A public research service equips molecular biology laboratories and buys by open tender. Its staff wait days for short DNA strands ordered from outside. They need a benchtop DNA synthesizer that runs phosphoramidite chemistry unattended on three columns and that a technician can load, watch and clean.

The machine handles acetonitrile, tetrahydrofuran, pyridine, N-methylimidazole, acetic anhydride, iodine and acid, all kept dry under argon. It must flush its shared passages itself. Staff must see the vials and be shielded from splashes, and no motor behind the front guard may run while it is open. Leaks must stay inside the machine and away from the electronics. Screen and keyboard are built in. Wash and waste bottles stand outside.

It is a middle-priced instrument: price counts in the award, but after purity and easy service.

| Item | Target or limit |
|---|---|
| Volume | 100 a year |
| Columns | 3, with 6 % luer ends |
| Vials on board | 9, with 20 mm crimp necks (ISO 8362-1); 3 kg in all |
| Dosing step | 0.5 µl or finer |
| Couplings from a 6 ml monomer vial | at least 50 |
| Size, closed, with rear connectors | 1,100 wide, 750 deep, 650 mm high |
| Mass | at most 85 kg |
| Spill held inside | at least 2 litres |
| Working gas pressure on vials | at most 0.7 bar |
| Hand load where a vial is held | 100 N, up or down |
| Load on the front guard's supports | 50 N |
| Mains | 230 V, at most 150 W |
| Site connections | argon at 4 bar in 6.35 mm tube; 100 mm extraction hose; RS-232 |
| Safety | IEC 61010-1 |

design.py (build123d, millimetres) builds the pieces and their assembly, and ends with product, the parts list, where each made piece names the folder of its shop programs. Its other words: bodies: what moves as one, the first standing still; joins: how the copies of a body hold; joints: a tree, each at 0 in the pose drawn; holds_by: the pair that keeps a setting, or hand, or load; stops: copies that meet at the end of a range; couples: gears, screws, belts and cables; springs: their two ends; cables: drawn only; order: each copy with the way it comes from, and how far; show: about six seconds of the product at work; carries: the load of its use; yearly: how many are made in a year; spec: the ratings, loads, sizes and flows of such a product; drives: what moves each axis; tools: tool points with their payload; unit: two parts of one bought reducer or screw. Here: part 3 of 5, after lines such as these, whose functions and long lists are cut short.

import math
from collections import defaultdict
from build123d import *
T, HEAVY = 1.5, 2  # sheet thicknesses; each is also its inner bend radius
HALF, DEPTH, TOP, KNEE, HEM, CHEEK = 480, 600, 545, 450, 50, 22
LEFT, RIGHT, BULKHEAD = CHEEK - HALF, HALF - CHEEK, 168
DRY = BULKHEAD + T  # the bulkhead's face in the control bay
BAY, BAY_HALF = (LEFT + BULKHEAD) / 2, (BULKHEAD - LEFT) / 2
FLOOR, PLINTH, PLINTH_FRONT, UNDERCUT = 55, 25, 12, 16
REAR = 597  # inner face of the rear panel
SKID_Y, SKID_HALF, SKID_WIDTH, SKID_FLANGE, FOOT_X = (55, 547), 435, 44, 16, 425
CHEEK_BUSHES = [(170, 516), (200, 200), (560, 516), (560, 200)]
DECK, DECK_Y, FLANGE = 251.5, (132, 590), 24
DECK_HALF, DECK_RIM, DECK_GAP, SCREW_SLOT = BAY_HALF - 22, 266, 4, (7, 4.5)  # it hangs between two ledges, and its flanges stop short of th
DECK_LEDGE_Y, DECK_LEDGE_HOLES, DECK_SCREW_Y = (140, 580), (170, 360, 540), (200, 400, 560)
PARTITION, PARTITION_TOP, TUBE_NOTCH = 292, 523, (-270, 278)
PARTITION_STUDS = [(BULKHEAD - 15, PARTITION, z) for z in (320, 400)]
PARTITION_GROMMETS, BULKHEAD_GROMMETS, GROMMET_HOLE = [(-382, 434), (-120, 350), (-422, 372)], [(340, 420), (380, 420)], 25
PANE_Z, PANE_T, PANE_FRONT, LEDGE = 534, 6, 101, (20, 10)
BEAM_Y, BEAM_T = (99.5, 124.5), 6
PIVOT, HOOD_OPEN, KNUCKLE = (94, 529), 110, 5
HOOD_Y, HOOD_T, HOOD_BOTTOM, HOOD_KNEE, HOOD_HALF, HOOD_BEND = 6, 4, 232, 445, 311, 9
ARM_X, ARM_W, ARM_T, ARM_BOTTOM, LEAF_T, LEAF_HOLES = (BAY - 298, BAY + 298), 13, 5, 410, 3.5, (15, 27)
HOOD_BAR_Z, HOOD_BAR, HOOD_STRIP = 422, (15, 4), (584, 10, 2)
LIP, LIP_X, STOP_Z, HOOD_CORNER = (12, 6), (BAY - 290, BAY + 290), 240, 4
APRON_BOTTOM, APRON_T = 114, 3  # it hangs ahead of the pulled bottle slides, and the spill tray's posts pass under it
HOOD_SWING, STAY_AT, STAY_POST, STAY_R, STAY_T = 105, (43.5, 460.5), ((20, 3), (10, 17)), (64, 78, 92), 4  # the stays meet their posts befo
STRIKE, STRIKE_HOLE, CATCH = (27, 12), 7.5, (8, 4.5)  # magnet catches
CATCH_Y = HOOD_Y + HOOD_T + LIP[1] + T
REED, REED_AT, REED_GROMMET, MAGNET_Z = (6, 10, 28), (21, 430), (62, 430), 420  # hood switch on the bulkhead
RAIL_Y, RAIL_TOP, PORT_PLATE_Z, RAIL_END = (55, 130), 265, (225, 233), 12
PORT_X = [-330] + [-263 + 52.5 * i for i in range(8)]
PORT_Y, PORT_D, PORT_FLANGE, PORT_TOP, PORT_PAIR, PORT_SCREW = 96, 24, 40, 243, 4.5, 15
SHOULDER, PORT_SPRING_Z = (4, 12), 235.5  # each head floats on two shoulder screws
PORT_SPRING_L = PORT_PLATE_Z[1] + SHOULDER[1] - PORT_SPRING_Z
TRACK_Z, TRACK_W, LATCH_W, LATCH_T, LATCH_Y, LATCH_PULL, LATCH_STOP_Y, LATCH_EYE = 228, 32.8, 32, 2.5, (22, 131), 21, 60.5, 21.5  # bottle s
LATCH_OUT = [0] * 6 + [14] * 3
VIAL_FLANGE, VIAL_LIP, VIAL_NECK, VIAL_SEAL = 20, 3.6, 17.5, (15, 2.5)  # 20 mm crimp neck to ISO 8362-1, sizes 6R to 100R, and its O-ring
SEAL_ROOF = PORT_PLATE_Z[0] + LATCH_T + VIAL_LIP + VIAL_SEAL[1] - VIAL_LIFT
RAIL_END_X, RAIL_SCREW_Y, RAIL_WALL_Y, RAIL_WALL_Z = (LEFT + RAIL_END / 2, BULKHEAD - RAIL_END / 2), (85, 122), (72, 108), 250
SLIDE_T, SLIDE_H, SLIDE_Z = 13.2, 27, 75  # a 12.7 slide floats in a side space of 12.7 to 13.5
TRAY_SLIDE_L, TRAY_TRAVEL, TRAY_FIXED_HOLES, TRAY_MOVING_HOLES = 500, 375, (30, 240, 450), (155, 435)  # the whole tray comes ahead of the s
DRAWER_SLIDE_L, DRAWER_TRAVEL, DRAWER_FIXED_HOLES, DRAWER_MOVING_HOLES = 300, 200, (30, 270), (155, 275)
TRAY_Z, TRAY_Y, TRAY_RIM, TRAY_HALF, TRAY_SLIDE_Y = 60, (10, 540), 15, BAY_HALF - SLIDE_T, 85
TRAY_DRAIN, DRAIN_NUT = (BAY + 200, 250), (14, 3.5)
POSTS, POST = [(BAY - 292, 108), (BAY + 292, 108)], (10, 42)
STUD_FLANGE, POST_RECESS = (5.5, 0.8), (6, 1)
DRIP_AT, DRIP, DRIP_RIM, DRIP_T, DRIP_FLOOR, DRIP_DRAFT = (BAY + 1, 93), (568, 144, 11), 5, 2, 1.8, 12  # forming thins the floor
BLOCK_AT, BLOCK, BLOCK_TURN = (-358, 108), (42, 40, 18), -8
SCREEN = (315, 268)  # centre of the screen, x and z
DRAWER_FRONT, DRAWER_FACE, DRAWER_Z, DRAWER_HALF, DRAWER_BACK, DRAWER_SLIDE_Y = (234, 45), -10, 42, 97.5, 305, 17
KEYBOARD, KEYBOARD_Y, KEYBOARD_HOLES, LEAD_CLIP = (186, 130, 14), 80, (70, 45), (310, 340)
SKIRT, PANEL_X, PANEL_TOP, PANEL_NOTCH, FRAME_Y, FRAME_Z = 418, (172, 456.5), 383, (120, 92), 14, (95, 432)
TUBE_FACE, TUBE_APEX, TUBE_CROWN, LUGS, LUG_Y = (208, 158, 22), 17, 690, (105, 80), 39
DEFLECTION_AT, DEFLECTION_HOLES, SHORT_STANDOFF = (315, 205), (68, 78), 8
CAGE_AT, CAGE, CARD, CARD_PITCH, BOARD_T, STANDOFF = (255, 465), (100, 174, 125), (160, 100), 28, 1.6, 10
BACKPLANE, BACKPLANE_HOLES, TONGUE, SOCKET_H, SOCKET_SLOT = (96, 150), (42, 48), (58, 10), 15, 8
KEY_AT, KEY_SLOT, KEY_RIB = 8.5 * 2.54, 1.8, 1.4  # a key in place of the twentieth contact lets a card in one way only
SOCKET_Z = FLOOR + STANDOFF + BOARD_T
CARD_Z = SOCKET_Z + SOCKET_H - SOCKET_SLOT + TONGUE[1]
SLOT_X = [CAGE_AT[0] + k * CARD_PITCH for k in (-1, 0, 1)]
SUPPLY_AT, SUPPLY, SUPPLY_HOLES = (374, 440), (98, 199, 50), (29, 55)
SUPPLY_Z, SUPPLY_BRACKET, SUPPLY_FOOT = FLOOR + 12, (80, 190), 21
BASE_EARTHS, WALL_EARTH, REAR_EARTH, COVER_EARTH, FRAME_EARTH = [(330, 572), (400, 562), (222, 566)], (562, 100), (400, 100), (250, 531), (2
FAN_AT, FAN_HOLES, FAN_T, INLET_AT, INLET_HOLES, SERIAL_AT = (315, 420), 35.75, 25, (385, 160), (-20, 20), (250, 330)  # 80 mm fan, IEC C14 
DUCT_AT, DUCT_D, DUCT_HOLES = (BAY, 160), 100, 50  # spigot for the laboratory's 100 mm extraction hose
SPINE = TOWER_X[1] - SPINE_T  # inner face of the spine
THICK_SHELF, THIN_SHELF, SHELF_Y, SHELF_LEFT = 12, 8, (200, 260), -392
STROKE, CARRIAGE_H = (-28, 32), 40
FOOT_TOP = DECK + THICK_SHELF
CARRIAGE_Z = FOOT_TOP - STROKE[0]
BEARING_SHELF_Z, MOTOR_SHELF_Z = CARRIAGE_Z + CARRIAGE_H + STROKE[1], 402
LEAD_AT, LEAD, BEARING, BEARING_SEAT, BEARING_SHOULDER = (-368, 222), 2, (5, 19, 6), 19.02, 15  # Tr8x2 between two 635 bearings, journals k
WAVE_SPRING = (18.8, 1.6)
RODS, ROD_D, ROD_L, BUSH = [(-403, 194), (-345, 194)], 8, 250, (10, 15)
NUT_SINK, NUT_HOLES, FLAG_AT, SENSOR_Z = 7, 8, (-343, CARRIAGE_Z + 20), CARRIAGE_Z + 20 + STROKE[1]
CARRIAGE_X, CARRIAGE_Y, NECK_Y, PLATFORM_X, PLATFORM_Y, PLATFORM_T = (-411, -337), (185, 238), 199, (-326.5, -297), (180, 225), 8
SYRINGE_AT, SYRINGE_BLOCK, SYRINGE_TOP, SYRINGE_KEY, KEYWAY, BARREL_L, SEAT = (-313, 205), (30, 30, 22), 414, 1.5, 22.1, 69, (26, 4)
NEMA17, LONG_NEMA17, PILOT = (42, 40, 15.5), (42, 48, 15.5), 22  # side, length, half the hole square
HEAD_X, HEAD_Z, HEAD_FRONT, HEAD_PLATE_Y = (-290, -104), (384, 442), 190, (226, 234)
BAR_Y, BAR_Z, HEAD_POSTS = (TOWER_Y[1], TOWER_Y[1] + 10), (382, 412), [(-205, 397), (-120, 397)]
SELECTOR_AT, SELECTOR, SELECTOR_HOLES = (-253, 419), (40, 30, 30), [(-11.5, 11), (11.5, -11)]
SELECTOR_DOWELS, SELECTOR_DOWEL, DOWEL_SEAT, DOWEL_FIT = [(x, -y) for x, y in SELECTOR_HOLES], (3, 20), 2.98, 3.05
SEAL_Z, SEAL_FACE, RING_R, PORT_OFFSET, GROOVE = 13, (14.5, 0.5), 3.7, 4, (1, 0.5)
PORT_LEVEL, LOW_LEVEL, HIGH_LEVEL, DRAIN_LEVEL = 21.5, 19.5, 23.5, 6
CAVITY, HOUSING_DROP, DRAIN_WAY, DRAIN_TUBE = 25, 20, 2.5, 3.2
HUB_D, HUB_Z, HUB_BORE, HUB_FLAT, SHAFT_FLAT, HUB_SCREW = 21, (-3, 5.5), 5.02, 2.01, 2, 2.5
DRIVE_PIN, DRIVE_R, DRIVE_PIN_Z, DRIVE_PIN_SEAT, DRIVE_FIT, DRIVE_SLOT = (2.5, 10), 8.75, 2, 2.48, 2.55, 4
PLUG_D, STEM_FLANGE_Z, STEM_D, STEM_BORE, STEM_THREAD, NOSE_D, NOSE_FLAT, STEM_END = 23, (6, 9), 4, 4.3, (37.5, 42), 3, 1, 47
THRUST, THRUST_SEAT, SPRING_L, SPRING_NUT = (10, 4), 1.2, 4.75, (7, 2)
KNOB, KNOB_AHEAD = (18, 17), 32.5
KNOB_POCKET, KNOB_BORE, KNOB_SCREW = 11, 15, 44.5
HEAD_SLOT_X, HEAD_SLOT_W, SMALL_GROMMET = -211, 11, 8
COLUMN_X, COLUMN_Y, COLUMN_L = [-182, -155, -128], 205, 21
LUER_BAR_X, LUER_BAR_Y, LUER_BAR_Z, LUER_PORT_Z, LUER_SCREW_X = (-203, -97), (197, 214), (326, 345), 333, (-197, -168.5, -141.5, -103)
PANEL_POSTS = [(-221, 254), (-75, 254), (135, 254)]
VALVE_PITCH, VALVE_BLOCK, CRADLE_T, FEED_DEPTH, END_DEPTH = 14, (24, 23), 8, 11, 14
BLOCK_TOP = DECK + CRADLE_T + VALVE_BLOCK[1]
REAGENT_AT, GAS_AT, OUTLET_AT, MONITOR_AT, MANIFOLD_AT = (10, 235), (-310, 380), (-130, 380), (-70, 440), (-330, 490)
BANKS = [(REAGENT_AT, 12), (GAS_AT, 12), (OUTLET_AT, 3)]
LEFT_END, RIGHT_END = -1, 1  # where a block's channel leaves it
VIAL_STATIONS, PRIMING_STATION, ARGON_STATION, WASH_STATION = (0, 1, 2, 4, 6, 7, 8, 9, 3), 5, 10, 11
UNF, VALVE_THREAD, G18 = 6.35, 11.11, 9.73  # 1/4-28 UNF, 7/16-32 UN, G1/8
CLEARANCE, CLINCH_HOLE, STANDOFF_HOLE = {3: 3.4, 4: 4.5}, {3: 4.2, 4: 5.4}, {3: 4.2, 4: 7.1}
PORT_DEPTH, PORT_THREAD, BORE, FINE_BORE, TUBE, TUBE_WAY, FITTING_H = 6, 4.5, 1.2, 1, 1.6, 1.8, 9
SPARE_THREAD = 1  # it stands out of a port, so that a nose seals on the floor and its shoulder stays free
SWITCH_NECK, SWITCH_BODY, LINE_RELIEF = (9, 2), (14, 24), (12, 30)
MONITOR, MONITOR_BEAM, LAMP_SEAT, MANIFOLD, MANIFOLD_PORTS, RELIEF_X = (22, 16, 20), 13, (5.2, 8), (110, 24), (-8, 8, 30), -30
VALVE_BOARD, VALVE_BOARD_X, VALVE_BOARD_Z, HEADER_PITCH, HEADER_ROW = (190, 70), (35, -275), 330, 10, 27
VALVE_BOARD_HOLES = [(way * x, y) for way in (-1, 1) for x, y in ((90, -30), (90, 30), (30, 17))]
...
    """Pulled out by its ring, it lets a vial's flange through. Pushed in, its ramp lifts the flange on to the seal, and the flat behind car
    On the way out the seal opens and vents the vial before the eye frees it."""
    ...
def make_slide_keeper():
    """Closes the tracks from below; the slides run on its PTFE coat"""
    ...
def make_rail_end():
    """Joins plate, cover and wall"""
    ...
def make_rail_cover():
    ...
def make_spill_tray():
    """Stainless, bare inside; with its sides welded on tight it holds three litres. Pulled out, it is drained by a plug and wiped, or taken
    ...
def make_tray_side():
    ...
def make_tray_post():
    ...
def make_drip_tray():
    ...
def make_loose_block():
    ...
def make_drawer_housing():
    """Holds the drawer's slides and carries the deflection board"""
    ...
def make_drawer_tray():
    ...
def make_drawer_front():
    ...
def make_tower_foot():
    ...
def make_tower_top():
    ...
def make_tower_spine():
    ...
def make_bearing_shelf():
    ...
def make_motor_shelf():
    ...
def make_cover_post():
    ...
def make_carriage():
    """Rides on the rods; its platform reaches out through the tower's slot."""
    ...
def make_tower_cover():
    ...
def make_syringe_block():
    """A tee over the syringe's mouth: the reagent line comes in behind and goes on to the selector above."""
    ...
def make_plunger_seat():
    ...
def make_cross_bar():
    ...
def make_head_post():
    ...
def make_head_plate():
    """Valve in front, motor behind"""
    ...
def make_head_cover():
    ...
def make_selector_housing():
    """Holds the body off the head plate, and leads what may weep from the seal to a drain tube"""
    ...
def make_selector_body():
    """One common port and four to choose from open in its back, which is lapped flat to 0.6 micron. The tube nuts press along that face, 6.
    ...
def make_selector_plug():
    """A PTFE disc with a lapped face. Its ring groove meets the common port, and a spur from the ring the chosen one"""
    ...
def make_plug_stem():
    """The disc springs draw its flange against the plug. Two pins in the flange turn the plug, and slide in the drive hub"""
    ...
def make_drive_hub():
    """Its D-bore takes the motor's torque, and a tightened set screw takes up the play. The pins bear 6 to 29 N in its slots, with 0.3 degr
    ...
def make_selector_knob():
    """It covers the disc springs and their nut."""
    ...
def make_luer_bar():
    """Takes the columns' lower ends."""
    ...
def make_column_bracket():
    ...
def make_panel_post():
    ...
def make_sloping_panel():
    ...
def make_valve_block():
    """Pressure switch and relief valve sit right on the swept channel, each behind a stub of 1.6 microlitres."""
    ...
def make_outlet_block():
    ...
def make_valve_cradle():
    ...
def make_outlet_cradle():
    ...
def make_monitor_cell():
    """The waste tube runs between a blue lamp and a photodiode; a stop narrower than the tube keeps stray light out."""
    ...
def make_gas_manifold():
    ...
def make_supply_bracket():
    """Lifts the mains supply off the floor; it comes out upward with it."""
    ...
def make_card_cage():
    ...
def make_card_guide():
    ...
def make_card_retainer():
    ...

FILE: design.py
def board(size, holes):
    with BuildPart() as part:
        Box(*size, BOARD_T, align=BASED)
        drill([(x, y, 0) for x, y in holes], Z, 3.2, BOARD_T)
    return part.part


def card_outline():
    half, tongue = CARD[0] / 2, TONGUE[0] / 2
    return [(-half, 0), (-tongue, 0, 1), (-tongue, -TONGUE[1]), (tongue, -TONGUE[1]), (tongue, 0, 1), (half, 0), (half, CARD[1]), (-half, CARD[1])]


def card():
    """Eurocard, 160 x 100, with 2 x 22 places for fingers at 2.54, and a key slot."""
    with BuildPart() as part:
        prism(level(0), card_outline(), BOARD_T)
        pad(level(0), [(KEY_AT, -TONGUE[1])], (KEY_SLOT, 2 * SOCKET_SLOT + KEY_SLOT + 1), KEY_SLOT / 2, BOARD_T, CUT)
    return part.part


def make_backplane():
    return board(BACKPLANE, four((0, 0), BACKPLANE_HOLES))


def make_valve_board():
    return board(VALVE_BOARD, VALVE_BOARD_HOLES)


def make_processor_card():
    return card()


def make_video_card():
    return card()


def make_motor_card():
    return card()


# ---------------------------------------------------------------- bought parts
def make_screw(head, d, length):
    crown_d, high, top = {"Button": (1.9 * d, 0.55 * d, [(1, 0.15), (0.9, 0.4), (0.62, 0.82), (0.41, 1)]), "Cap": (1.5 * d + 1, d, [(1, 0.9), (0.9, 1)]),
                          "Flange": (2.3 * d, 0.55 * d, [(1, 0.4), (0.75, 0.4), (0.55, 0.82), (0.38, 1)])}[head]
    with BuildPart() as screw:
        turned([(0, -length), (0.77 * d, -length), (d, 0.12 * d - length), (d, 0), (crown_d, 0), *[(a * crown_d, b * high) for a, b in top], (0, high)])
        with BuildSketch(level(high)):
            RegularPolygon(0.39 * d if head == "Cap" else 0.31 * d, 6, major_radius=False)
        extrude(amount=-0.55 * high, mode=CUT)
    return screw.part


def make_shoulder_screw():
    with BuildPart() as screw:
        stack(-SHOULDER[1] - 4.5, (3, 4.5), SHOULDER, (7, 1.8))
        block(about(0, 7), about(0, 0.8), (0.9, 1.8), CUT)
    return screw.part


def make_set_screw(length):
    with BuildPart() as screw:
        turned([(0, -length), (2.3, -length), (3, 0.36 - length), (3, 0), (1.5, 0), (1.5, -1.5), (0, -1.5)])
    return screw.part


def sleeve(bore, z, *steps):
    with BuildPart() as part:
        stack(z, *steps)
        if bore:
            stack(z, (bore, sum(length for _, length in steps)), mode=CUT)
    return part.part


def make_clinch_nut(d):
    return sleeve(d, -0.9, (CLINCH_HOLE[d], 0.9), {3: (6.3, 1.5), 4: (7.9, 2)}[d])


def make_nut(d, flats, height):
    with BuildPart() as nut:
        hexagon(0, flats, height)
        stack(0, (d, height), mode=CUT)
    return nut.part


def make_o_ring(bore, cord):
    with BuildPart() as ring:
        Torus((bore + cord) / 2, cord / 2)
    return ring.part


def make_weld_bush(length):
    with BuildPart() as bush:
        stack(0, (10, length))
        stack(length - 10, (4, 10), mode=CUT)
    return bush.part


def make_foot():
    with BuildPart() as foot:
        turned([(0, 0), (34, 0), (40, 4), (42, PLINTH), (8, PLINTH), (8, PLINTH + 12), (0, PLINTH + 12)])
    return foot.part


def make_slide_channel(length, holes):
    """Fixed member: x from the wall, y along the travel."""
    h = SLIDE_H / 2
    with BuildPart() as channel:
        prism(front(length), [(0, -h), (10.5, -h), (10.5, -9.6), (8.5, -9.6), (8.5, -11), (2.5, -11), (2.5, 11), (8.5, 11), (8.5, 9.6), (10.5, 9.6), (10.5, h), (0, h)], length)
        block((0, 10.5), (length - 3, length), (-h, h))
        block((0, 8), (0, 3), (4, 8))
        drill([(0, y, 0) for y in holes], X, 4, 2.5)
    return channel.part


def make_slide_runner(length, travel, holes):
    w = SLIDE_T
    with BuildPart() as runner:
        prism(front(length - 3), [(w, -9.5), (w, 9.5), (8.4, 9.5), (8.4, 10.9), (2.6, 10.9), (2.6, 8.5), (w - 2.5, 8.5), (w - 2.5, -8.5), (2.6, -8.5), (2.6, -10.9), (8.4, -10.9), (8.4, -9.5)], length - 3)
        block((3, w), (travel + 3, travel + 6), (4, 9))
        drill([(w, y, 0) for y in holes], -X, 4, 2.5)
    return runner.part


def sector(a, b, r):
    steps = math.ceil((b - a) / 50)
    return [(0, 0)] + [(r * math.cos(math.radians(t)), r * math.sin(math.radians(t))) for t in (a + (b - a) * k / steps for k in range(steps + 1))]


def make_hinge_leaf():
    """Fixed half of the friction hinge, with the dog of its own stop at 110 degrees; the hood's stays end the swing before it. Its origin is on the pivot."""
    top = PANE_Z - BEAM_T - PIVOT[1]
    with BuildPart() as leaf:
        prism(side(-12), sector(-30, 10, KNUCKLE), 24)
        pins([(-12, 0, 0)], X, 4, 24)
        pins([(-12, 0, 0), (6.2, 0, 0)], X, 2 * KNUCKLE, 5.8)
        block((-12, 12), (4, BEAM_Y[1] - PIVOT[0]), (top - 1.2, top))
        block((-12, 12), (8, BEAM_Y[1] - PIVOT[0]), (top - HINGE_SCREWS.grip, top))
        for x in ((-12, -6.2), (6.2, 12)):
            block(x, (0, 8), (top - HINGE_SCREWS.grip, top))
        drill([(x, sum(BEAM_Y) / 2 - PIVOT[0], top) for x in (-7, 7)], -Z, CLEARANCE[3], HINGE_SCREWS.grip)
    return leaf.part


def make_hinge_flap():
    with BuildPart() as flap:
        pins([(-6, 0, 0)], X, 2 * KNUCKLE, 12)
        prism(side(-6), [on_slope(s, n) for s, n in corners((1, 33), (LEAF_UNDER, LEAF_UNDER + LEAF_T))], 12)
        prism(side(-6), [on_slope(s, n) for s, n in corners((1, 7.5), (LEAF_UNDER, -2))], 12)
        prism(side(-6).rotated((HOOD_OPEN, 0, 0)), corners((0, BEAM_Y[0] - PIVOT[0]), (1, KNUCKLE)), 12)  # heel that would meet the beam at 110 degrees
        prism(side(-6), sector(-40, 10 + HOOD_OPEN, 9), 12, CUT)
        drill([(-6, 0, 0)], X, 4.04, 12)
        drill([(0, *on_slope(s, LEAF_UNDER)) for s in LEAF_HOLES], SLOPE_NORMAL, CLEARANCE[3], LEAF_T)
    return flap.part


def make_stator(size):
    """Stepper motor: face on z = 0, shaft along +z."""
    width, length, holes = size
    with BuildPart() as stator:
        Box(width, width, length, align=(Align.CENTER, Align.CENTER, Align.MAX))
        chamfer(stator.edges().filter_by(Axis.Z), 3)
        stack(0, (PILOT, 2))
        stack(-length, (5.05, 6), (0.55 * width + 0.4, length - 12), (5.05, 8), mode=CUT)
        drill([(x, y, 0) for x, y in four((0, 0), (holes, holes))], -Z, 3, 5)
    return stator.part


def make_rotor(size, shaft):
    width, length, _ = size
    with BuildPart() as rotor:
        stack(-length - 6, (5, 12.1), (0.55 * width, length - 12.2), (5, 6.1 + shaft))
        block((-3, 3), (SHAFT_FLAT, 3), (shaft - 12, shaft), CUT)
    return rotor.part


def make_encoder():
    with BuildPart() as encoder:
        stack(0, (28, 8))
        block((-8, 8), (0, 17), (0, 8))
        stack(0, (5.5, 6.5), mode=CUT)
    return encoder.part


def make_coupling():
    with BuildPart() as coupling:
        stack(0, (19, 9), (17, 7), (19, 9))
        stack(0, (BEARING[0], 12.5), (5, 12.5), mode=CUT)
    return coupling.part


def make_bearing_ring(bore, outside, balls):
    with BuildPart() as ring:
        add(sleeve(bore, 0, (outside, BEARING[2])))
        with Locations((0, 0, BEARING[2] / 2)):
            Torus(6.5, 1.75 if balls else 1.77, mode=Mode.ADD if balls else CUT)
    return ring.part


def make_lead_screw():
    return sleeve(0, -BEARING[2], (BEARING[0], BEARING[2]), (8, BEARING_SHELF_Z - FOOT_TOP), (BEARING[0], 24.5))


def make_lead_nut():
    with BuildPart() as nut:
        stack(-11.5, (10.2, 11.5), (22, 3.5))
        stack(-11.5, (8.05, 15), mode=CUT)
        drill([(way * NUT_HOLES, 0, 0) for way in (-1, 1)], Z, CLEARANCE[3], 3.5)
    return nut.part


def make_guide_rod():
    with BuildPart() as rod:
        stack(0, (ROD_D - 0.02, ROD_L))
        chamfer(rod.edges().filter_by(GeomType.CIRCLE), 0.5)
        drill([(0, 0, ROD_L)], -Z, 4, 12)
    return rod.part


def make_hood_switch():
    with BuildPart() as switch:
        Box(*REED)
    return switch.part


def make_grommet(hole, bore, rim, lip):
    """Push-in grommet: its tapered side goes first."""
    with BuildPart() as grommet:
        turned([(bore, -lip), (hole - 1, -lip), (hole + 2, 0), (hole, 0), (hole, T), (rim, T), (rim, T + lip), (bore, T + lip)])
    return grommet.part


def make_home_sensor():
    """Fork light barrier; x from the spine, the fork opens to the front."""
    with BuildPart() as sensor:
        block((-3, 0), (250, 262), (-14, 14))
        block((-14, 0), (246, 262), (-3.5, 3.5))
        block(about(FLAG_AT[0] - SPINE, 5), (246, 255), (-4, 4), CUT)
        drill([(0, 256, z) for z in (-10, 10)], -X, CLEARANCE[3], 3)
    return sensor.part


NIPPLE = ((5, PORT_DEPTH - PORT_THREAD + 0.2), (UNF, PORT_THREAD - 0.2))  # what enters a 1/4-28 port


def make_syringe_barrel():
    with BuildPart() as barrel:
        stack(0, *NIPPLE[::-1])
        stack(-BARREL_L, (9, 4), (7.5, BARREL_L - 10), (9, 6 - SPARE_THREAD), (UNF, SPARE_THREAD))
        stack(-BARREL_L, (4.65, BARREL_L - 2), (0.8, 8), mode=CUT)
    return barrel.part


def make_syringe_plunger():
    with BuildPart() as plunger:
        stack(0, (13, 8), (3.5, 63), (4.6, 5))  # at the top stop the tip stays 0.5 short of the glass
        stack(0, (3, 6), mode=CUT)
    return plunger.part


def make_pressure_switch():
    return sleeve(0, -PORT_DEPTH, *NIPPLE, (UNF, SPARE_THREAD), SWITCH_NECK, SWITCH_BODY)


def make_line_relief():
    with BuildPart() as valve:
        stack(-PORT_DEPTH, *NIPPLE, (UNF, SPARE_THREAD), SWITCH_NECK, LINE_RELIEF)
        port([(0, 0, RELIEF_L)], -Z, PORT_DEPTH)
    return valve.part


def make_tube_fitting(bore):
    return sleeve(bore, -PORT_DEPTH, *NIPPLE, (UNF, 2), (8, FITTING_H - 2))


def make_column():
    """Luer cartridge of porous glass between two frits."""
    with BuildPart() as column:
        stack(0, (7, 5), (9, COLUMN_L - 10), (7, 5))
        stack(0, (4, 6.5), (2, 1), (6, COLUMN_L - 15), (2, 1), (4, 6.5), mode=CUT)
    return column.part


def make_solenoid_valve():
    with BuildPart() as valve:
        stack(-6.35, (9.4, 2.95), (VALVE_THREAD, 3.4), (9.4, 1.5), (12.7, 8.5), (9.7, 28.1))
        pins([(0, 3.05, -6.35)], -Z, 0.8, 2.8)
        pad(level(-6.35), [(0, -1.25)], (3, 5.5), 1.5, -0.35)
        drill([(0, y, -6.7) for y in (0, -2.5)], Z, 0.8, 3)
        for x in (-1.27, 1.27):
            block(about(x, 0.64), about(0, 0.64), (38, 45.7))
    return valve.part


def make_picture_tube():
    with BuildPart() as tube:
        pad(front(55), [(0, 0)], TUBE_FACE, TUBE_FACE[2], 45)
        crown(TUBE_APEX, Mode.INTERSECT)
        for y, size in ((55, TUBE_FACE), (100, (170, 130, 36)), (140, (92, 78, 32)), (170, (34, 34, 15))):
            with BuildSketch(front(y)):
                RectangleRounded(*size)
        loft(ruled=True)
        pins([(0, 170, 0)], Y, 20, 92)
        pins([(70, 100, 0)], X, 22, 20)  # anode cap
    return tube.part


def make_rim_band():
    with BuildPart() as band:
        pad(front(52), [(0, 0)], (TUBE_FACE[0] + 2, TUBE_FACE[1] + 2), TUBE_FACE[2] + 1, 18)
        pad(front(LUG_Y), four((0, 0), (LUGS[0] - 5, LUGS[1] - 5)), (24, 24), 7, -T)
        pad(front(52), [(0, 0)], TUBE_FACE, TUBE_FACE[2], 18, CUT)
        drill([(x, LUG_Y, z) for x, z in four((0, 0), LUGS)], Y, CLEARANCE[4], T)
    return band.part


def make_yoke():
    with BuildPart() as yoke:
        turned([(20.1, 0), (76, 0), (76, 6), (58, 10), (56, 30), (40, 32), (40, 40), (27, 40), (27, 52), (20.1, 52)])
    return yoke.part


def make_neck_board():
    with BuildPart() as part:
        stack(0, (22, 8))
        block((-22, 22), (-22, 22), (8, 8 + BOARD_T))
    return part.part


def make_deflection_board():
    with BuildPart() as part:
        add(board((146, 166), four((0, 0), DEFLECTION_HOLES)))
        pad(level(BOARD_T), [(48, -5)], (32, 44), 12, 50)  # flyback transformer
        block((-62, -56), (-45, 25), (BOARD_T, 40))  # heat sink
        block((-40, -10), (-62, -34), (BOARD_T, 26))  # line transformer
        pins([(x, y, BOARD_T) for x, y in ((-30, 10), (-30, 30), (-12, 20), (18, 40), (15, -50), (45, 50), (-35, 55))], Z, 12, 22)
        block((5, 25), (73, 83), (BOARD_T, 10))
    return part.part


def make_keyboard():
    with BuildPart() as keyboard:
        pad(level(0), [(0, 0)], KEYBOARD, 4, KEYBOARD[2])
        pad(level(KEYBOARD[2]), [(14.5 * (i - 5.5), 17 * j - 26) for i in range(12) for j in range(5)], (12, 13), 0, 5)
        pad(level(KEYBOARD[2]), [(0, -45)], (100, 13), 0, 5)
        drill([(x, y, 0) for x, y in four((0, 0), KEYBOARD_HOLES)], Z, 3, 8)
    return keyboard.part


def make_cable_clip():
    with BuildPart() as clip:
        Box(16, 16, 2, align=BASED)
        Box(7, 8, 7, align=BASED)
        drill([(0, -4, 4)], Y, 3.5, 8)
    return clip.part


def make_power_supply():
    with BuildPart() as supply:
        Box(*SUPPLY, align=BASED)
        block((-40, 40), (81, 95), (SUPPLY[2], SUPPLY[2] + 10))  # covered terminals
        pad(level(SUPPLY[2]), [(10 * k, y) for k in range(-4, 5) for y in (-50, 25)], (4, 60), 0, -1, CUT)
        drill([(x, y, 0) for x, y in four((0, 0), SUPPLY_HOLES)], Z, 4, 6)
    return supply.part


def make_fan():
    with BuildPart() as fan:
        pad(level(0), [(0, 0)], (80, 80), 4, FAN_T)
        stack(0, (76, FAN_T), mode=CUT)
        stack(0, (32, 23))
        with Locations(*[Rot(0, 0, 90 * k + 20) * Pos(27, 0, 1.5) for k in range(4)]):
            Box(24, 4, 3)
        with Locations(*[Rot(0, 0, 360 / 7 * k) * Pos(25, 0, 14) * Rot(40, 0, 0) for k in range(7)]):
            Box(22, 18, 1.2)
        drill([(x, y, 0) for x, y in four((0, 0), (FAN_HOLES,) * 2)], Z, CLEARANCE[4], FAN_T)
    return fan.part


def make_duct_spigot():
    with BuildPart() as spigot:
        pad(level(0), [(0, 0)], (120, 120), 6, 1)
        stack(0, (DUCT_D - 1, 30))
        stack(0, (DUCT_D - 3, 30), mode=CUT)
        drill([(x, y, 0) for x, y in four((0, 0), (DUCT_HOLES,) * 2)], Z, CLEARANCE[4], 1)
    return spigot.part


def make_mains_inlet():
    """z = 0 is the panel's outer face."""
    with BuildPart() as inlet:
        pad(level(0), [(0, 0)], (48, 54), 4, 3)
        pad(level(0), [(0, 0)], (28, 48), 2, -45)
        prism(level(3), [(-12, -21), (12, -21), (12, -9), (8, -5), (-8, -5), (-12, -9)], -16, CUT)
        block((-9, 9), (9, 21), (3, 7))  # rocker
        block((-11, 11), (-2, 6), (3, 4))  # fuse drawer
        drill([(x, 0, 0) for x in INLET_HOLES], Z, CLEARANCE[3], 3)
    return inlet.part


def make_serial_socket():
    with BuildPart() as socket:
        pad(level(-T), [(0, 0)], (31, 12.5), 1, -5)
        pad(level(-12), [(0, 0)], (16.5, 8), 2, 16)
        drill([(x, 0, -T) for x in (-12.5, 12.5)], -Z, 3, 5)
    return socket.part


def make_card_socket():
    with BuildPart() as socket:
        Box(9, TONGUE[0] + 8, SOCKET_H, align=BASED)
        block(about(0, BOARD_T + 0.1), about(0, TONGUE[0] + 0.3), (SOCKET_H - SOCKET_SLOT, SOCKET_H), CUT)
        block(about(0, 9), about(KEY_AT, KEY_RIB), (0, SOCKET_H))
    return socket.part


LUG_T = 0.8


def make_earth_lug():
    with BuildPart() as lug:
        stack(0, (8, LUG_T))
        block((0, 8), (-2, 2), (0, LUG_T))
        pins([(7, 0, 2.2)], X, 4.4, 7)
        stack(0, (4.3, LUG_T), mode=CUT)
    return lug.part


def union(bore, outer, inner):
    """Bulkhead union, M12x1; z = 0 is the panel's outer face."""
    with BuildPart() as part:
        hexagon(0, 17, 5)
        stack(5, outer)
        stack(-12 - inner[1], inner, (12, 12))
        stack(-25, (bore, 50), mode=CUT)
    return part.part


def make_gas_filter():
    with BuildPart() as part:
        stack(0, (20, 36), (10, 9))
        stack(0, (G18, 8), (3.4, 37), mode=CUT)
    return part.part


def make_regulator():
    with BuildPart() as regulator:
        stack(-T - 45, (38, 45), (20, 14), (17, 18))
        pins([(-28, 0, -30)], X, 10, 56)
        drill([(-28, 0, -30)], X, 3.4, 56)
    return regulator.part


def make_gauge():
    with BuildPart() as gauge:
        stack(-21, (9, 9), (12, 12), (42, 22))
        stack(20, (37, 2), mode=CUT)
        stack(-21, (3.4, 10), mode=CUT)
    return gauge.part


def make_lamp():
    with BuildPart() as lamp:
        turned([(0, 0), (5.8, 0), (5.8, 1), (5, 1), (5, 6.1), (4.3, 7.4), (2.5, 8.3), (0.6, 8.6), (0, 8.6)])
        block((-1.5, 1.5), (-0.25, 0.25), (-4, 0))
    return lamp.part


# ---------------------------------------------------------------- places
COLUMN_Z = LUER_BAR_Z[1] + 7.5
TRAY_FLOOR = TRAY_Z + HEAVY
TRAY_SLIDES, DRAWER_SLIDES = ([Pos(x + way * (half + SLIDE_T), y, SLIDE_Z) * Rot(0, 180 * (way > 0), 0) for way in (-1, 1)]
                              for x, half, y in ((BAY, TRAY_HALF, TRAY_SLIDE_Y), (SCREEN[0], DRAWER_HALF, DRAWER_SLIDE_Y)))
FEET = [(x, y) for y in SKID_Y for x in (-FOOT_X, FOOT_X)]
LIFT_MOTOR = Pos(*LEAD_AT, MOTOR_SHELF_Z + THIN_SHELF) * Rot(180, 0, 0)
SELECTOR_MOTOR = SELECTOR_PLACE.offset(HEAD_PLATE_Y[0] - HEAD_PLATE_Y[1]).location
BEARINGS = [Pos(*LEAD_AT, z) for z in (FOOT_TOP - BEARING[2], BEARING_SHELF_Z)]
SPRING_Z = SELECTOR[2] + THRUST[1]
EARTHS = [  # panel, the stud's foot, sheet, ways of the lugs; the first stud takes the incoming earth alone
    *[("Base-1", Plane((x, y, FLOOR)), HEAVY, turns) for (x, y), turns in zip(BASE_EARTHS, ((0,), (0, 90, 180), (90, 180)))],
    *[(panel, Plane(at, x_dir=-Z, z_dir=way), T, turns) for panel, at, way, turns in (
        ("Rear panel-1", (REAR_EARTH[0], REAR, REAR_EARTH[1]), -Y, (0,)), ("Right wall-1", (RIGHT, *WALL_EARTH), -X, (0,)), ("Bulkhead-1", (DRY, *WALL_EARTH), X, (0, -90)),
        ("Control cover-1", (COVER_EARTH[0], REAR - T, COVER_EARTH[1]), -Y, (0,)), ("Monitor frame-1", (FRAME_EARTH[0], FRAME_Y + T, FRAME_EARTH[1]), Y, (0,)))]]
LUG_PLACES = [(panel, foot.location * Pos(0, 0, LUG_T * k) * Rot(0, 0, turn)) for panel, foot, _, turns in EARTHS for k, turn in enumerate(turns, 1)]
MONITOR_PLACE = Pos(SCREEN[0], 0, SCREEN[1])


def on_rear(at, out=0):
    """On the rear panel's outer face, looking back."""
    return Plane((at[0], REAR + T + out, at[1]), x_dir=-X, z_dir=Y).location


def in_slot(k):
    return Plane((SLOT_X[k] - BOARD_T / 2, CAGE_AT[1], CARD_Z), x_dir=Y, z_dir=X).location

def screws(name):
    head, _, size = name.split()
    part = make_screw(head, *map(int, size[1:].split("x")))
    return [place * part for place in PLACES[name]]


def copies(name, part):
    return [place * part for place in PLACES[name]]


if __name__ == "__main__":
    bottle_slide, port_head, valve_bank, card_socket = make_bottle_slide(), make_port_head(), make_valve_block(), make_card_socket()
    assembly = Compound(children=[
        Location() * make_base(),  # Base-1
        *[Pos(0, y, PLINTH) * make_skid() for y in SKID_Y],  # Skid
        *[Pos(x, y, PLINTH + HEAVY) * make_nut(8, 14, 6.5) for x, y in FEET],  # Weld nut
        *[Pos(x, y, 0) * make_foot() for x, y in FEET],  # Foot
        Location() * make_left_wall(),  # Left wall-1
        Location() * make_bulkhead(),  # Bulkhead-1
        Location() * make_right_wall(),  # Right wall-1
        Location() * make_left_cheek(),  # Left cheek-1
        Location() * make_right_cheek(),  # Right cheek-1
        *[facing((way * (HALF - T), y, z), X * -way) * make_weld_bush(CHEEK - 2 * T) for way in (-1, 1) for y, z in CHEEK_BUSHES],  # Cheek bush
        Location() * make_deck(),  # Deck-1
        Location() * make_deck_back(),  # Deck back-1
        *[Pos(x, DECK_LEDGE_Y[0], DECK_RIM - T) * make_deck_ledge() for x in LEDGE_X],  # Deck ledge
        Location() * make_partition(),  # Partition-1
        Location() * make_partition_angle(),  # Partition angle-1
        *[facing(p, Y) * sleeve(0, 0, (4, 12)) for p in PARTITION_STUDS],  # Partition stud
        *[facing(Vector(p) + Y * 2 * T, Y) * make_nut(4, 7, 3.2) for p in PARTITION_STUDS],  # Partition nut
        Location() * make_splash_wall(),  # Splash wall-1
        Location() * make_rear_panel(),  # Rear panel-1
        Location() * make_control_cover(),  # Control cover-1
        Location() * make_monitor_frame(),  # Monitor frame-1
        Location() * make_screen_panel(),  # Screen panel-1
        *[facing((x, T, z), Y) * make_weld_bush(FRAME_Y - T) for x, z in PANEL_BUSHES],  # Panel bush
        MONITOR_PLACE * make_bezel(),  # Bezel-1
        *[facing(at, way) * make_grommet(GROMMET_HOLE, 19, 29, 2.5) for at, way in [((x, PARTITION, z), Y) for x, z in PARTITION_GROMMETS] + [((BULKHEAD, y, z), X) for y, z in BULKHEAD_GROMMETS]],  # Grommet
        facing((BULKHEAD, *REED_GROMMET), X) * make_grommet(SMALL_GROMMET, 5, 11, 1.5),  # Small grommet-1

        Location() * make_top_pane(),  # Top pane-1
        *[Pos(x, PANE_SCREW_Y, PANE_Z + PANE_T) * sleeve(4.3, 0, (9, 0.8)) for x in LEDGE_X],  # Pane washer
        *[Pos(x, LEDGE_Y[0], PANE_Z) * make_ledge() for x in LEDGE_X],  # Ledge
        Location() * make_hinge_beam(),  # Hinge beam-1
        *[Pos(x, *PIVOT) * make_hinge_leaf() for x in ARM_X],  # Hinge leaf
        *[Pos(x, *PIVOT) * make_hinge_flap() for x in ARM_X],  # Hinge flap
        Location() * make_hood_pane(),  # Hood pane-1
        *[Pos(x, *PIVOT) * make_hood_arm() for x in ARM_X],  # Hood arm
        *[Pos(x, *PIVOT) * make_hood_stay() for x in ARM_X],  # Hood stay
        *[facing((x, *STAY_AT), X * way) * make_stay_post() for x, way in ((LEFT, 1), (BULKHEAD, -1))],  # Stay post
        Pos(BAY, HOOD_Y, HOOD_BAR_Z) * make_hood_bar(),  # Hood bar-1
        Pos(BAY, HOOD_Y - HOOD_BAR[1], HOOD_BAR_Z) * Rot(90, 0, 0) * make_hood_strip(),  # Hood strip-1
        *[Pos(BAY, y, HOOD_BOTTOM + LIP[0] / 2) * Rot(90, 0, 0) * make_hood_lip() for y in (HOOD_Y + HOOD_T + LIP[1], HOOD_Y)],  # Hood lip
        Pos(BAY, HOOD_Y - LIP[1], (APRON_BOTTOM + HOOD_BOTTOM + LIP[0]) / 2) * Rot(90, 0, 0) * make_hood_apron(),  # Hood apron-1
        *[facing(p, -Y) * sleeve(3, 0, (6, 3.9), (12, 3)) for p in LIP_SCREWS.at(LIP_SCREWS.grip)],  # Hood knob
        *[facing((x, RAIL_Y[0], STOP_Z), -Y) * make_hood_stop() for x in RAIL_END_X],  # Hood stop
        *[facing((x, CATCH_Y + CATCH[1], STOP_Z), -Y) * sleeve(0, -6, (3, 6), CATCH) for x in RAIL_END_X],  # Catch magnet
        *[Plane((p.X + way * STRIKE_HOLE, p.Y, p.Z), x_dir=X * -way, z_dir=-Y).location * make_strike_plate() for p, way in zip(LIP_SCREWS.points, (-1, 1))],  # Strike plate
        facing((ARM_X[1], HOOD_Y + HOOD_T + ARM_T, MAGNET_Z), Y) * sleeve(0, 0, (10, 3)),  # Hood magnet-1
        Pos(BULKHEAD - REED[0] / 2, *REED_AT) * make_hood_switch(),  # Hood switch-1

        Location() * make_port_plate(),  # Port plate-1
        *[Pos(x, PORT_Y, TRACK_Z) * port_head for x in PORT_X],  # Port head
        *[Pos(p) * make_port_spring() for p in PORT_SCREWS.at(PORT_SPRING_L)],  # Port spring
        *[Pos(x, PORT_Y, SEAL_ROOF - VIAL_SEAL[1] / 2) * make_o_ring(*VIAL_SEAL) for x in PORT_X],  # Vial seal
        *[Pos(x, PORT_Y - out, PORT_PLATE_Z[0]) * bottle_slide for x, out in zip(PORT_X, LATCH_OUT)],  # Bottle slide
        Location() * make_slide_keeper(),  # Slide keeper-1
        *[Pos(x, 0, 0) * make_rail_end() for x in RAIL_END_X],  # Rail end
        Location() * make_rail_cover(),  # Rail cover-1

        *[place * make_slide_channel(TRAY_SLIDE_L, TRAY_FIXED_HOLES) for place in TRAY_SLIDES],  # Tray channel
        *[place * make_slide_runner(TRAY_SLIDE_L, TRAY_TRAVEL, TRAY_MOVING_HOLES) for place in TRAY_SLIDES],  # Tray runner
        *[place * make_slide_channel(DRAWER_SLIDE_L, DRAWER_FIXED_HOLES) for place in DRAWER_SLIDES],  # Slide channel
        *[place * make_slide_runner(DRAWER_SLIDE_L, DRAWER_TRAVEL, DRAWER_MOVING_HOLES) for place in DRAWER_SLIDES],  # Slide runner
        Location() * make_spill_tray(),  # Spill tray-1
        *[Pos(x, 0, 0) * make_tray_side() for x in about(BAY, 2 * TRAY_HALF - HEAVY)],  # Tray side
        *[Pos(x, y, TRAY_FLOOR) * sleeve(0, 0, STUD_FLANGE, (4, 8 - STUD_FLANGE[1])) for x, y in POSTS],  # Weld stud
        *[Pos(x, y, TRAY_FLOOR) * make_tray_post() for x, y in POSTS],  # Tray post
        Pos(*TRAY_DRAIN, TRAY_Z - DRAIN_NUT[1]) * make_nut(G18, *DRAIN_NUT),  # Drain nut-1
        Pos(*TRAY_DRAIN, TRAY_FLOOR) * sleeve(0, -HEAVY - DRAIN_NUT[1], (G18, HEAVY + DRAIN_NUT[1]), (16, 2), (14, 9)),  # Drain plug-1
        Pos(*DRIP_AT, TRAY_FLOOR) * make_drip_tray(),  # Drip tray-1
        Pos(*BLOCK_AT, TRAY_FLOOR + DRIP_FLOOR) * Rot(0, 0, BLOCK_TURN) * make_loose_block(),  # Loose block-1
        Location() * make_drawer_housing(),  # Drawer housing-1
        Location() * make_drawer_tray(),  # Drawer tray-1
        Location() * make_drawer_front(),  # Drawer front-1
        Pos(SCREEN[0], KEYBOARD_Y, TRAY_Z + T) * make_keyboard(),  # Keyboard-1
        Pos(*LEAD_CLIP, FLOOR) * make_cable_clip(),  # Cable clip-1

        Location() * make_tower_foot(),  # Tower foot-1
        Location() * make_tower_spine(),  # Tower spine-1
        Location() * make_bearing_shelf(),  # Bearing shelf-1
        Location() * make_motor_shelf(),  # Motor shelf-1
        Location() * make_tower_top(),  # Tower top-1
        *[facing(p, -X) * sleeve(0, 0, (3, 16)) for p in DOWELS],  # Dowel
        Location() * make_cover_post(),  # Cover post-1
        Location() * make_tower_cover(),  # Tower cover-1
        *[Pos(x, y, ROD_Z) * make_guide_rod() for x, y in RODS],  # Guide rod
        Location() * make_carriage(),  # Carriage-1
        *[Pos(x, y, z) * sleeve(ROD_D + 0.04, 0, (BUSH[0] + 0.04, BUSH[1])) for z in (CARRIAGE_Z, CARRIAGE_Z + CARRIAGE_H - BUSH[1]) for x, y in RODS],  # Bush
        facing((FLAG_AT[0], CARRIAGE_Y[1] - 8, FLAG_AT[1]), Y) * sleeve(0, 0, (3, 24)),  # Home flag-1
        Pos(SPINE, 0, SENSOR_Z) * make_home_sensor(),  # Home sensor-1
        Pos(*LEAD_AT, FOOT_TOP) * make_lead_screw(),  # Lead screw-1
        Pos(*LEAD_AT, CARRIAGE_Z + CARRIAGE_H - NUT_SINK) * make_lead_nut(),  # Lead nut-1
        *[place * make_bearing_ring(10.7, BEARING[1], balls=True) for place in BEARINGS],  # Outer ring
        *[place * make_bearing_ring(BEARING[0], 10.2, balls=False) for place in BEARINGS],  # Inner ring
        BEARINGS[1] * sleeve(BEARING_SHOULDER, BEARING[2], WAVE_SPRING),  # Wave spring-1
        Pos(*LEAD_AT, BEARING_SHELF_Z + THICK_SHELF + 1) * make_coupling(),  # Coupling-1
        LIFT_MOTOR * make_stator(NEMA17),  # Lift stator-1
        LIFT_MOTOR * make_rotor(NEMA17, 20),  # Lift rotor-1
        LIFT_MOTOR * Pos(0, 0, -NEMA17[1]) * Rot(180, 0, 0) * make_encoder(),  # Lift encoder-1
        Location() * make_syringe_block(),  # Syringe block-1
        Pos(*SYRINGE_AT, SYRINGE_TOP) * make_syringe_barrel(),  # Syringe barrel-1
        Pos(*SYRINGE_AT, CARRIAGE_Z + PLATFORM_T + SEAT[1]) * make_syringe_plunger(),  # Syringe plunger-1
        Pos(*SYRINGE_AT, CARRIAGE_Z + PLATFORM_T) * make_plunger_seat(),  # Plunger seat-1

        Location() * make_cross_bar(),  # Cross bar-1
        *[facing((x, HEAD_PLATE_Y[1], z), Y) * make_head_post() for x, z in HEAD_POSTS],  # Head post
        Location() * make_head_plate(),  # Head plate-1
        Location() * make_head_cover(),  # Head cover-1
        SELECTOR_MOTOR * make_stator(LONG_NEMA17),  # Selector stator-1
        SELECTOR_MOTOR * make_rotor(LONG_NEMA17, 12),  # Selector rotor-1
        SELECTOR_MOTOR * Pos(0, 0, -LONG_NEMA17[1]) * Rot(180, 0, -90) * make_encoder(),  # Selector encoder-1
        SELECTOR_PLACE.location * make_drive_hub(),  # Drive hub-1
        SELECTOR_PLACE.location * facing((0, SHAFT_FLAT + 8, HUB_SCREW), Y) * make_set_screw(8),  # Hub screw-1
        SELECTOR_PLACE.location * make_selector_housing(),  # Selector housing-1
        *[SELECTOR_PLACE.location * Pos(x, y, (SEAL_Z - SELECTOR_DOWEL[1]) / 2) * sleeve(0, 0, SELECTOR_DOWEL) for x, y in SELECTOR_DOWELS],  # Selector dowel
        SELECTOR_PLACE.location * facing(SELECTOR_DRAIN_PORT, -Y) * make_tube_fitting(DRAIN_TUBE + 0.1),  # Drain fitting-1
        SELECTOR_PLACE.location * make_selector_body(),  # Selector body-1
        SELECTOR_PLACE.location * make_selector_plug(),  # Selector plug-1
        SELECTOR_PLACE.location * make_plug_stem(),  # Plug stem-1

        *[SELECTOR_PLACE.location * Pos(x, 0, DRIVE_PIN_Z) * sleeve(0, 0, DRIVE_PIN) for x in (-DRIVE_R, DRIVE_R)],  # Drive pin
        SELECTOR_PLACE.offset(SELECTOR[2]).location * sleeve(STEM_D + 0.2, 0, (THRUST[0], THRUST_SEAT)),  # Thrust seat-1
        SELECTOR_PLACE.offset(SELECTOR[2]).location * sleeve(STEM_D + 0.02, THRUST_SEAT, (THRUST[0] - 0.2, THRUST[1] - THRUST_SEAT)),  # Thrust runner-1
        SELECTOR_PLACE.offset(SPRING_Z).location * sleeve(STEM_D + 0.2, 0, (THRUST[0], SPRING_L)),  # Plug spring-1
        SELECTOR_PLACE.offset(SPRING_Z + SPRING_L).location * make_nut(STEM_D, *SPRING_NUT),  # Spring nut-1
        SELECTOR_PLACE.offset(KNOB_AHEAD).location * make_selector_knob(),  # Selector knob-1
        SELECTOR_PLACE.location * facing((0, NOSE_FLAT + 6, KNOB_SCREW), Y) * make_set_screw(6),  # Knob screw-1
        Location() * make_luer_bar(),  # Luer bar-1
        Location() * make_column_bracket(),  # Column bracket-1
        *[Pos(x, COLUMN_Y, LUER_BAR_Z[1]) * sleeve(BORE, -PORT_DEPTH, *NIPPLE, (UNF, SPARE_THREAD), (10, 7 - SPARE_THREAD), (4, 6.5)) for x in COLUMN_X],  # Lower luer
        *[Pos(x, COLUMN_Y, COLUMN_Z) * make_column() for x in COLUMN_X],  # Column
        *[Pos(x, COLUMN_Y, COLUMN_Z + COLUMN_L) * sleeve(TUBE_WAY, -6, (4, 6.5), (10, 14)) for x in COLUMN_X],  # Upper luer
        *[Pos(x, y, DECK) * make_panel_post() for x, y in PANEL_POSTS],  # Panel post
        Location() * make_sloping_panel(),  # Sloping panel-1

        *[Pos(*at, DECK) * make_valve_cradle() for at in (REAGENT_AT, GAS_AT)],  # Valve cradle
        *[Pos(*at, BLOCK_TOP) * valve_bank for at in (REAGENT_AT, GAS_AT)],  # Valve block
        Pos(*OUTLET_AT, DECK) * make_outlet_cradle(),  # Outlet cradle-1
        Pos(*OUTLET_AT, BLOCK_TOP) * make_outlet_block(),  # Outlet block-1
        *copies("Solenoid valve", make_solenoid_valve()),  # Solenoid valve
        *copies("Tube fitting", make_tube_fitting(TUBE_WAY)),  # Tube fitting
        Pos(*MONITOR_AT, DECK) * make_monitor_cell(),  # Monitor cell-1
        facing((MONITOR_AT[0] - MONITOR[0] / 2 - 1, MONITOR_AT[1], DECK + MONITOR_BEAM), X) * make_lamp(),  # Monitor lamp-1
        facing((MONITOR_AT[0] + MONITOR[0] / 2 + 1, MONITOR_AT[1], DECK + MONITOR_BEAM), -X) * make_lamp(),  # Photodiode-1
        Pos(*MANIFOLD_AT, DECK) * make_gas_manifold(),  # Gas manifold-1
        *[facing((MANIFOLD_AT[0] + way * MANIFOLD[0] / 2, MANIFOLD_AT[1], DECK + MANIFOLD[1] / 2), X * way) * sleeve(3.4, -6, (G18, 6), (14, 5), (10, 9)) for way in (-1, 1)],  # Push-in fitting
        Pos(MANIFOLD_AT[0] + RELIEF_X, MANIFOLD_AT[1], MANIFOLD_TOP) * sleeve(0, -5, (G18, 5), (15, 6), (12, 22), (8, 4)),  # Relief valve-1
        *[place * make_pressure_switch() for place in (Pos(MANIFOLD_AT[0] + MANIFOLD_PORTS[2], MANIFOLD_AT[1], MANIFOLD_TOP), facing(block_rear(1, 0), Y))],  # Pressure switch
        *[place * sleeve(0, -PORT_DEPTH, *NIPPLE, (UNF, 2), (8, 5)) for place in (facing(block_end(1, LEFT_END), -X), facing(block_rear(1, 1), Y))],  # Port plug
        facing(block_rear(0, 1), Y) * make_pressure_switch(),  # Line switch-1
        facing(block_rear(0, 0), Y) * make_line_relief(),  # Line relief-1
        on_rear(DUCT_AT) * make_duct_spigot(),  # Duct spigot-1
        *[on_rear((x, UNION_Z)) * union(TUBE_WAY, (9, 9), (9, 9)) for x in UNION_X],  # Tube union
        on_rear(FUME_AT) * union(3.5, (5.4, 14), (5.4, 12)),  # Fume union-1
        on_rear(ARGON_AT) * union(4, (13, 14), (G18, 8)),  # Argon inlet-1
        on_rear(ARGON_AT, -12.5) * Rot(180, 0, 0) * make_gas_filter(),  # Gas filter-1
        on_rear(REGULATOR_AT) * make_regulator(),  # Regulator-1
        on_rear(REGULATOR_AT) * make_nut(20, 30, 10),  # Regulator nut-1
        on_rear(GAUGE_AT) * make_gauge(),  # Gauge-1
        *[on_rear(at, -T - 6) * make_nut(12, 18, 6) for at in [(x, UNION_Z) for x in UNION_X] + [ARGON_AT, GAUGE_AT, FUME_AT]],  # Union nut

        MONITOR_PLACE * make_picture_tube(),  # Picture tube-1
        MONITOR_PLACE * make_rim_band(),  # Rim band-1
        MONITOR_PLACE * facing((0, 170, 0), Y) * make_yoke(),  # Yoke-1
        MONITOR_PLACE * facing((0, 262, 0), Y) * make_neck_board(),  # Neck board-1
        Pos(*DEFLECTION_AT, DEFLECTION_Z) * make_deflection_board(),  # Deflection board-1
        Location() * make_card_cage(),  # Card cage-1
        *[Pos(CAGE_AT[0], y, CARD_Z) * Rot(0, 0, 180 * k) * make_card_guide() for k, y in enumerate(GUIDE_Y)],  # Card guide
        *[Pos(CAGE_AT[0], y, CARD_Z + CARD[1]) * Rot(0, 0, 180 * k) * make_card_retainer() for k, y in enumerate(GUIDE_Y)],  # Card retainer
        Pos(*CAGE_AT, FLOOR + STANDOFF) * make_backplane(),  # Backplane-1
        *[Pos(x, CAGE_AT[1], SOCKET_Z) * card_socket for x in SLOT_X],  # Card socket
        in_slot(0) * make_motor_card(),  # Motor card-1
        in_slot(1) * make_processor_card(),  # Processor card-1
        in_slot(2) * make_video_card(),  # Video card-1
        *[Plane((x, y, VALVE_BOARD_Z), x_dir=X * -way, z_dir=Y * way).location * make_valve_board() for x, y, way in zip(VALVE_BOARD_X, VALVE_BOARD_Y, (-1, 1))],  # Valve board
        Location() * make_supply_bracket(),  # Supply bracket-1
        Pos(*SUPPLY_AT, SUPPLY_Z) * make_power_supply(),  # Power supply-1
        on_rear(FAN_AT, -T - FAN_T) * make_fan(),  # Fan-1
        *[facing(p, -Y) * make_nut(4, 7, 5) for p in FAN_SCREWS.at(FAN_SCREWS.grip)],  # Fan nut
        on_rear(INLET_AT) * make_mains_inlet(),  # Mains inlet-1
        on_rear(SERIAL_AT) * make_serial_socket(),  # Serial socket-1
        *[foot.offset(-t).location * sleeve(0, 0, (4, 12)) for _, foot, t, _ in EARTHS],  # Earth stud
        *[foot.location * sleeve(4.3, 0, (8, LUG_T)) for _, foot, _, _ in EARTHS],  # Toothed washer
        *[place * make_earth_lug() for _, place in LUG_PLACES],  # Earth lug
        *[foot.offset(LUG_T * (len(turns) + 1)).location * make_nut(4, 7, 3.2) for _, foot, _, turns in EARTHS],  # Earth nut

        *screws("Button screw M3x6"),  # Button screw M3x6
        *screws("Button screw M3x8"),  # Button screw M3x8
        *screws("Button screw M3x12"),  # Button screw M3x12
        *screws("Button screw M3x25"),  # Button screw M3x25
        *screws("Button screw M4x5"),  # Button screw M4x5
        *screws("Button screw M4x6"),  # Button screw M4x6
        *screws("Button screw M4x8"),  # Button screw M4x8
        *screws("Button screw M4x12"),  # Button screw M4x12
        *screws("Button screw M4x14"),  # Button screw M4x14
        *screws("Button screw M4x16"),  # Button screw M4x16
        *screws("Button screw M4x20"),  # Button screw M4x20
        *screws("Button screw M4x35"),  # Button screw M4x35
        *screws("Cap screw M3x4"),  # Cap screw M3x4
        *screws("Cap screw M3x8"),  # Cap screw M3x8
        *screws("Cap screw M3x12"),  # Cap screw M3x12
        *screws("Cap screw M4x16"),  # Cap screw M4x16
        *copies("Clinch nut M3", make_clinch_nut(3)),  # Clinch nut M3
        *copies("Clinch nut M4", make_clinch_nut(4)),  # Clinch nut M4
        *screws("Flange screw M3x16"),  # Flange screw M3x16
        *screws("Flange screw M3x20"),  # Flange screw M3x20
        *screws("Flange screw M3x30"),  # Flange screw M3x30
        *screws("Flange screw M3x35"),  # Flange screw M3x35
        *copies("Shoulder screw M3x12", make_shoulder_screw()),  # Shoulder screw M3x12
        *copies("Standoff M3x8", sleeve(3, 0, (STANDOFF_HOLE[3], 8))),  # Standoff M3x8
        *copies("Standoff M3x10", sleeve(3, 0, (STANDOFF_HOLE[3], 10))),  # Standoff M3x10
        *copies("Standoff M4x25", sleeve(4, 0, (STANDOFF_HOLE[4], 25))),  # Standoff M4x25
    ])


# ---------------------------------------------------------------- tubes and cables
def run(d, finish, *points, bend=0):
    """A tube or cable on the frame, straight between its corners and bent round them."""
    pts, through = [Vector(p) for p in points], []
    ways = [(b - a).normalized() for a, b in zip(pts, pts[1:])]
    through.append((pts[0], ways[0]))
    for k, (u, v) in enumerate(zip(ways, ways[1:]), 1):
        room = min((pts[k] - pts[k + step]).length * (0.98 if k + step in (0, len(ways)) else 0.49) for step in (-1, 1))
        reach = min(max(bend, 3.3 * d) * max(math.tan(math.radians(u.get_angle(v)) / 2), 0.5), room)
        through += [(pts[k] - u * reach, u), (pts[k] + v * reach, v)]
    through.append((pts[-1], ways[-1]))
    return {"d": d, "finish": finish, "through": [["frame", [round(c, 2) for c in p], [round(c, 3) for c in way]] for p, way in through]}


def tube(*points, d=TUBE, bend=0):
    return run(d, "#d8dad6 plastic", *points, bend=bend)


def from_head(k, cable):
    """Up to the top of its nut, a vial's tube floats with the port head."""
    for point in cable["through"]:
        if point[1][1] <= PORT_Y and point[1][2] <= PORT_TOP + FITTING_H:
            point[0] = f"port head {k + 1}"
    return cable


def wire(d, *points, colour="grey"):
    return run(d, f"{colour} plastic", *points)


def twin(d, spread, *points, colours=("red", "black")):
    """Two leads side by side."""
    return [wire(d, *[Vector(p) + Vector(spread) * way for p in points], colour=colour) for way, colour in zip((-1, 1), colours)]


def earth(*points):
    return wire(2.5, *points, colour="green")


def lug(k, ahead):
    """The last two points of a wire into an earth lug's barrel."""
    return [(LUG_PLACES[k][1] * Pos(14 + x, 0, 2.2)).position for x in (ahead, 0)]


def feed(bank, k, ahead=22):
    """The last two points of a tube into a valve's feed port."""
    (x, y), valves = BANKS[bank]
    x, y, z = x + valve_stations(valves)[k], y - VALVE_BLOCK[0] / 2, BLOCK_TOP - FEED_DEPTH
    return (x, y - ahead, z), (x, y + 5, z)


def to_union(k):
    return (UNION_X[k], REAR - 50, UNION_Z), (UNION_X[k], REAR - 12, UNION_Z)


def on_selector(k, ahead):
    """A point on the axis of one of the selector's ports."""
    mouth, way = SELECTOR_PORTS[k]
    return SELECTOR_PLACE.from_local_coords(mouth + way * ahead)


def to_column(k, z):
    return (COLUMN_X[k], COLUMN_Y, z), (COLUMN_X[k], COLUMN_Y, COLUMN_Z + COLUMN_L + 2)


CARD_PLUGS = {"line switch": (0, -70), "lift": (0, -52), "selector": (0, -24), "home": (0, -1), "supply switch": (0, 14), "bottle switch": (0, 27), "lamp": (0, 40), "photodiode": (0, 53), "hood": (0, 66),
              "front valves": (1, -50), "rear valves": (1, -22), "keyboard": (1, 10), "serial": (1, 30), "monitor": (2, -1)}  # slot, place along the card's top edge
LINK_AT, POWER_PLUG, FAN_PLUG = (-84, -12), 0, 35
PIN_INSET, LEAD_END = {"PH": 7.5, "XH": 10.5}, 6.5  # a JST header's pins below the card's top edge, and its lead's end above them


def to_card(name, z=260, series="PH"):
    slot, along = CARD_PLUGS[name]
    x, y = SLOT_X[slot] + 4, CAGE_AT[1] + along
    return (x, y, z), (x, y, CARD_Z + CARD[1] - PIN_INSET[series] + LEAD_END)


def across(name, grommet, lane, x=120):
    """Through a grommet of the bulkhead, and down to its plug."""
    y, z = (a + b for a, b in zip(BULKHEAD_GROMMETS[grommet], lane))
    return (x, y, z), (to_card(name)[0][0], y, z), *to_card(name)


def valve_leads(bank, k, header):
    (x, y), valves = BANKS[bank]
    x, which = x + valve_stations(valves)[k], min(bank, 1)
    way, z = 2 * which - 1, VALVE_BOARD_Z + HEADER_ROW
    hx, hy = VALVE_BOARD_X[which] + (header - 7.5) * HEADER_PITCH, VALVE_BOARD_Y[which] + way * (BOARD_T + 0.3)
    return twin(1.2, (1.2, 0, 0), (x, y, BLOCK_TOP + 45.7), (x, y, z), (hx, hy + way * 18, z), (hx, hy, z))


# Sideways and height of each dip tube's tip. Ports 3 to 8 take vials of 30 to 100 ml
DIP_TIPS = [(0, 193), (0, 193), (30, 168), (16, 162), (-20, 168), (-20, 168), (-24, 168), (-12, 150), (0, 193)]
TUBES = []
for k, (x, (swing, tip)) in enumerate(zip(PORT_X, DIP_TIPS)):
    liquid, gas, lane = x - PORT_PAIR, x + PORT_PAIR, -262 + 4 * k
    dip = [(liquid + swing, PORT_Y, tip), (liquid, PORT_Y, tip + 24)] if swing else [(liquid, PORT_Y, tip)]
    over = [(70, 165, 275), (-15, 192, 275)] if x == PORT_X[-1] else []  # the last tube crosses the others
    TUBES += [from_head(k, tube(*dip, (liquid, PORT_Y, 260), (liquid, 160 - 3 * k, 260), *over, *feed(0, VIAL_STATIONS[k], 20 if over else 36 + 3 * k), bend=8)),
              from_head(k, tube((gas, PORT_Y, PORT_TOP - 5), (gas, PORT_Y, 257), (gas, 136 + 2 * k, 256.5), (lane, 190 + 2 * k, 255.5), (lane, 305, 255.5), *feed(1, k + 2)))]
(SX, SZ), ((G1X, G1Z), (G2X, G2Z), (G3X, G3Z)) = SELECTOR_AT, PARTITION_GROMMETS
PORT_LINE_Y, FEED_Z, END_Z = HEAD_PLATE_Y[0] - PORT_LEVEL, BLOCK_TOP - FEED_DEPTH, BLOCK_TOP - END_DEPTH
MX, MY, MZ = *MANIFOLD_AT, DECK + MANIFOLD[1] / 2
MONITOR_Z, DRAIN_MOUTH, SWITCH_L = DECK + MONITOR_BEAM, SELECTOR_PLACE.from_local_coords(SELECTOR_DRAIN_PORT), SPARE_THREAD + SWITCH_NECK[1] + SWITCH_BODY[1]
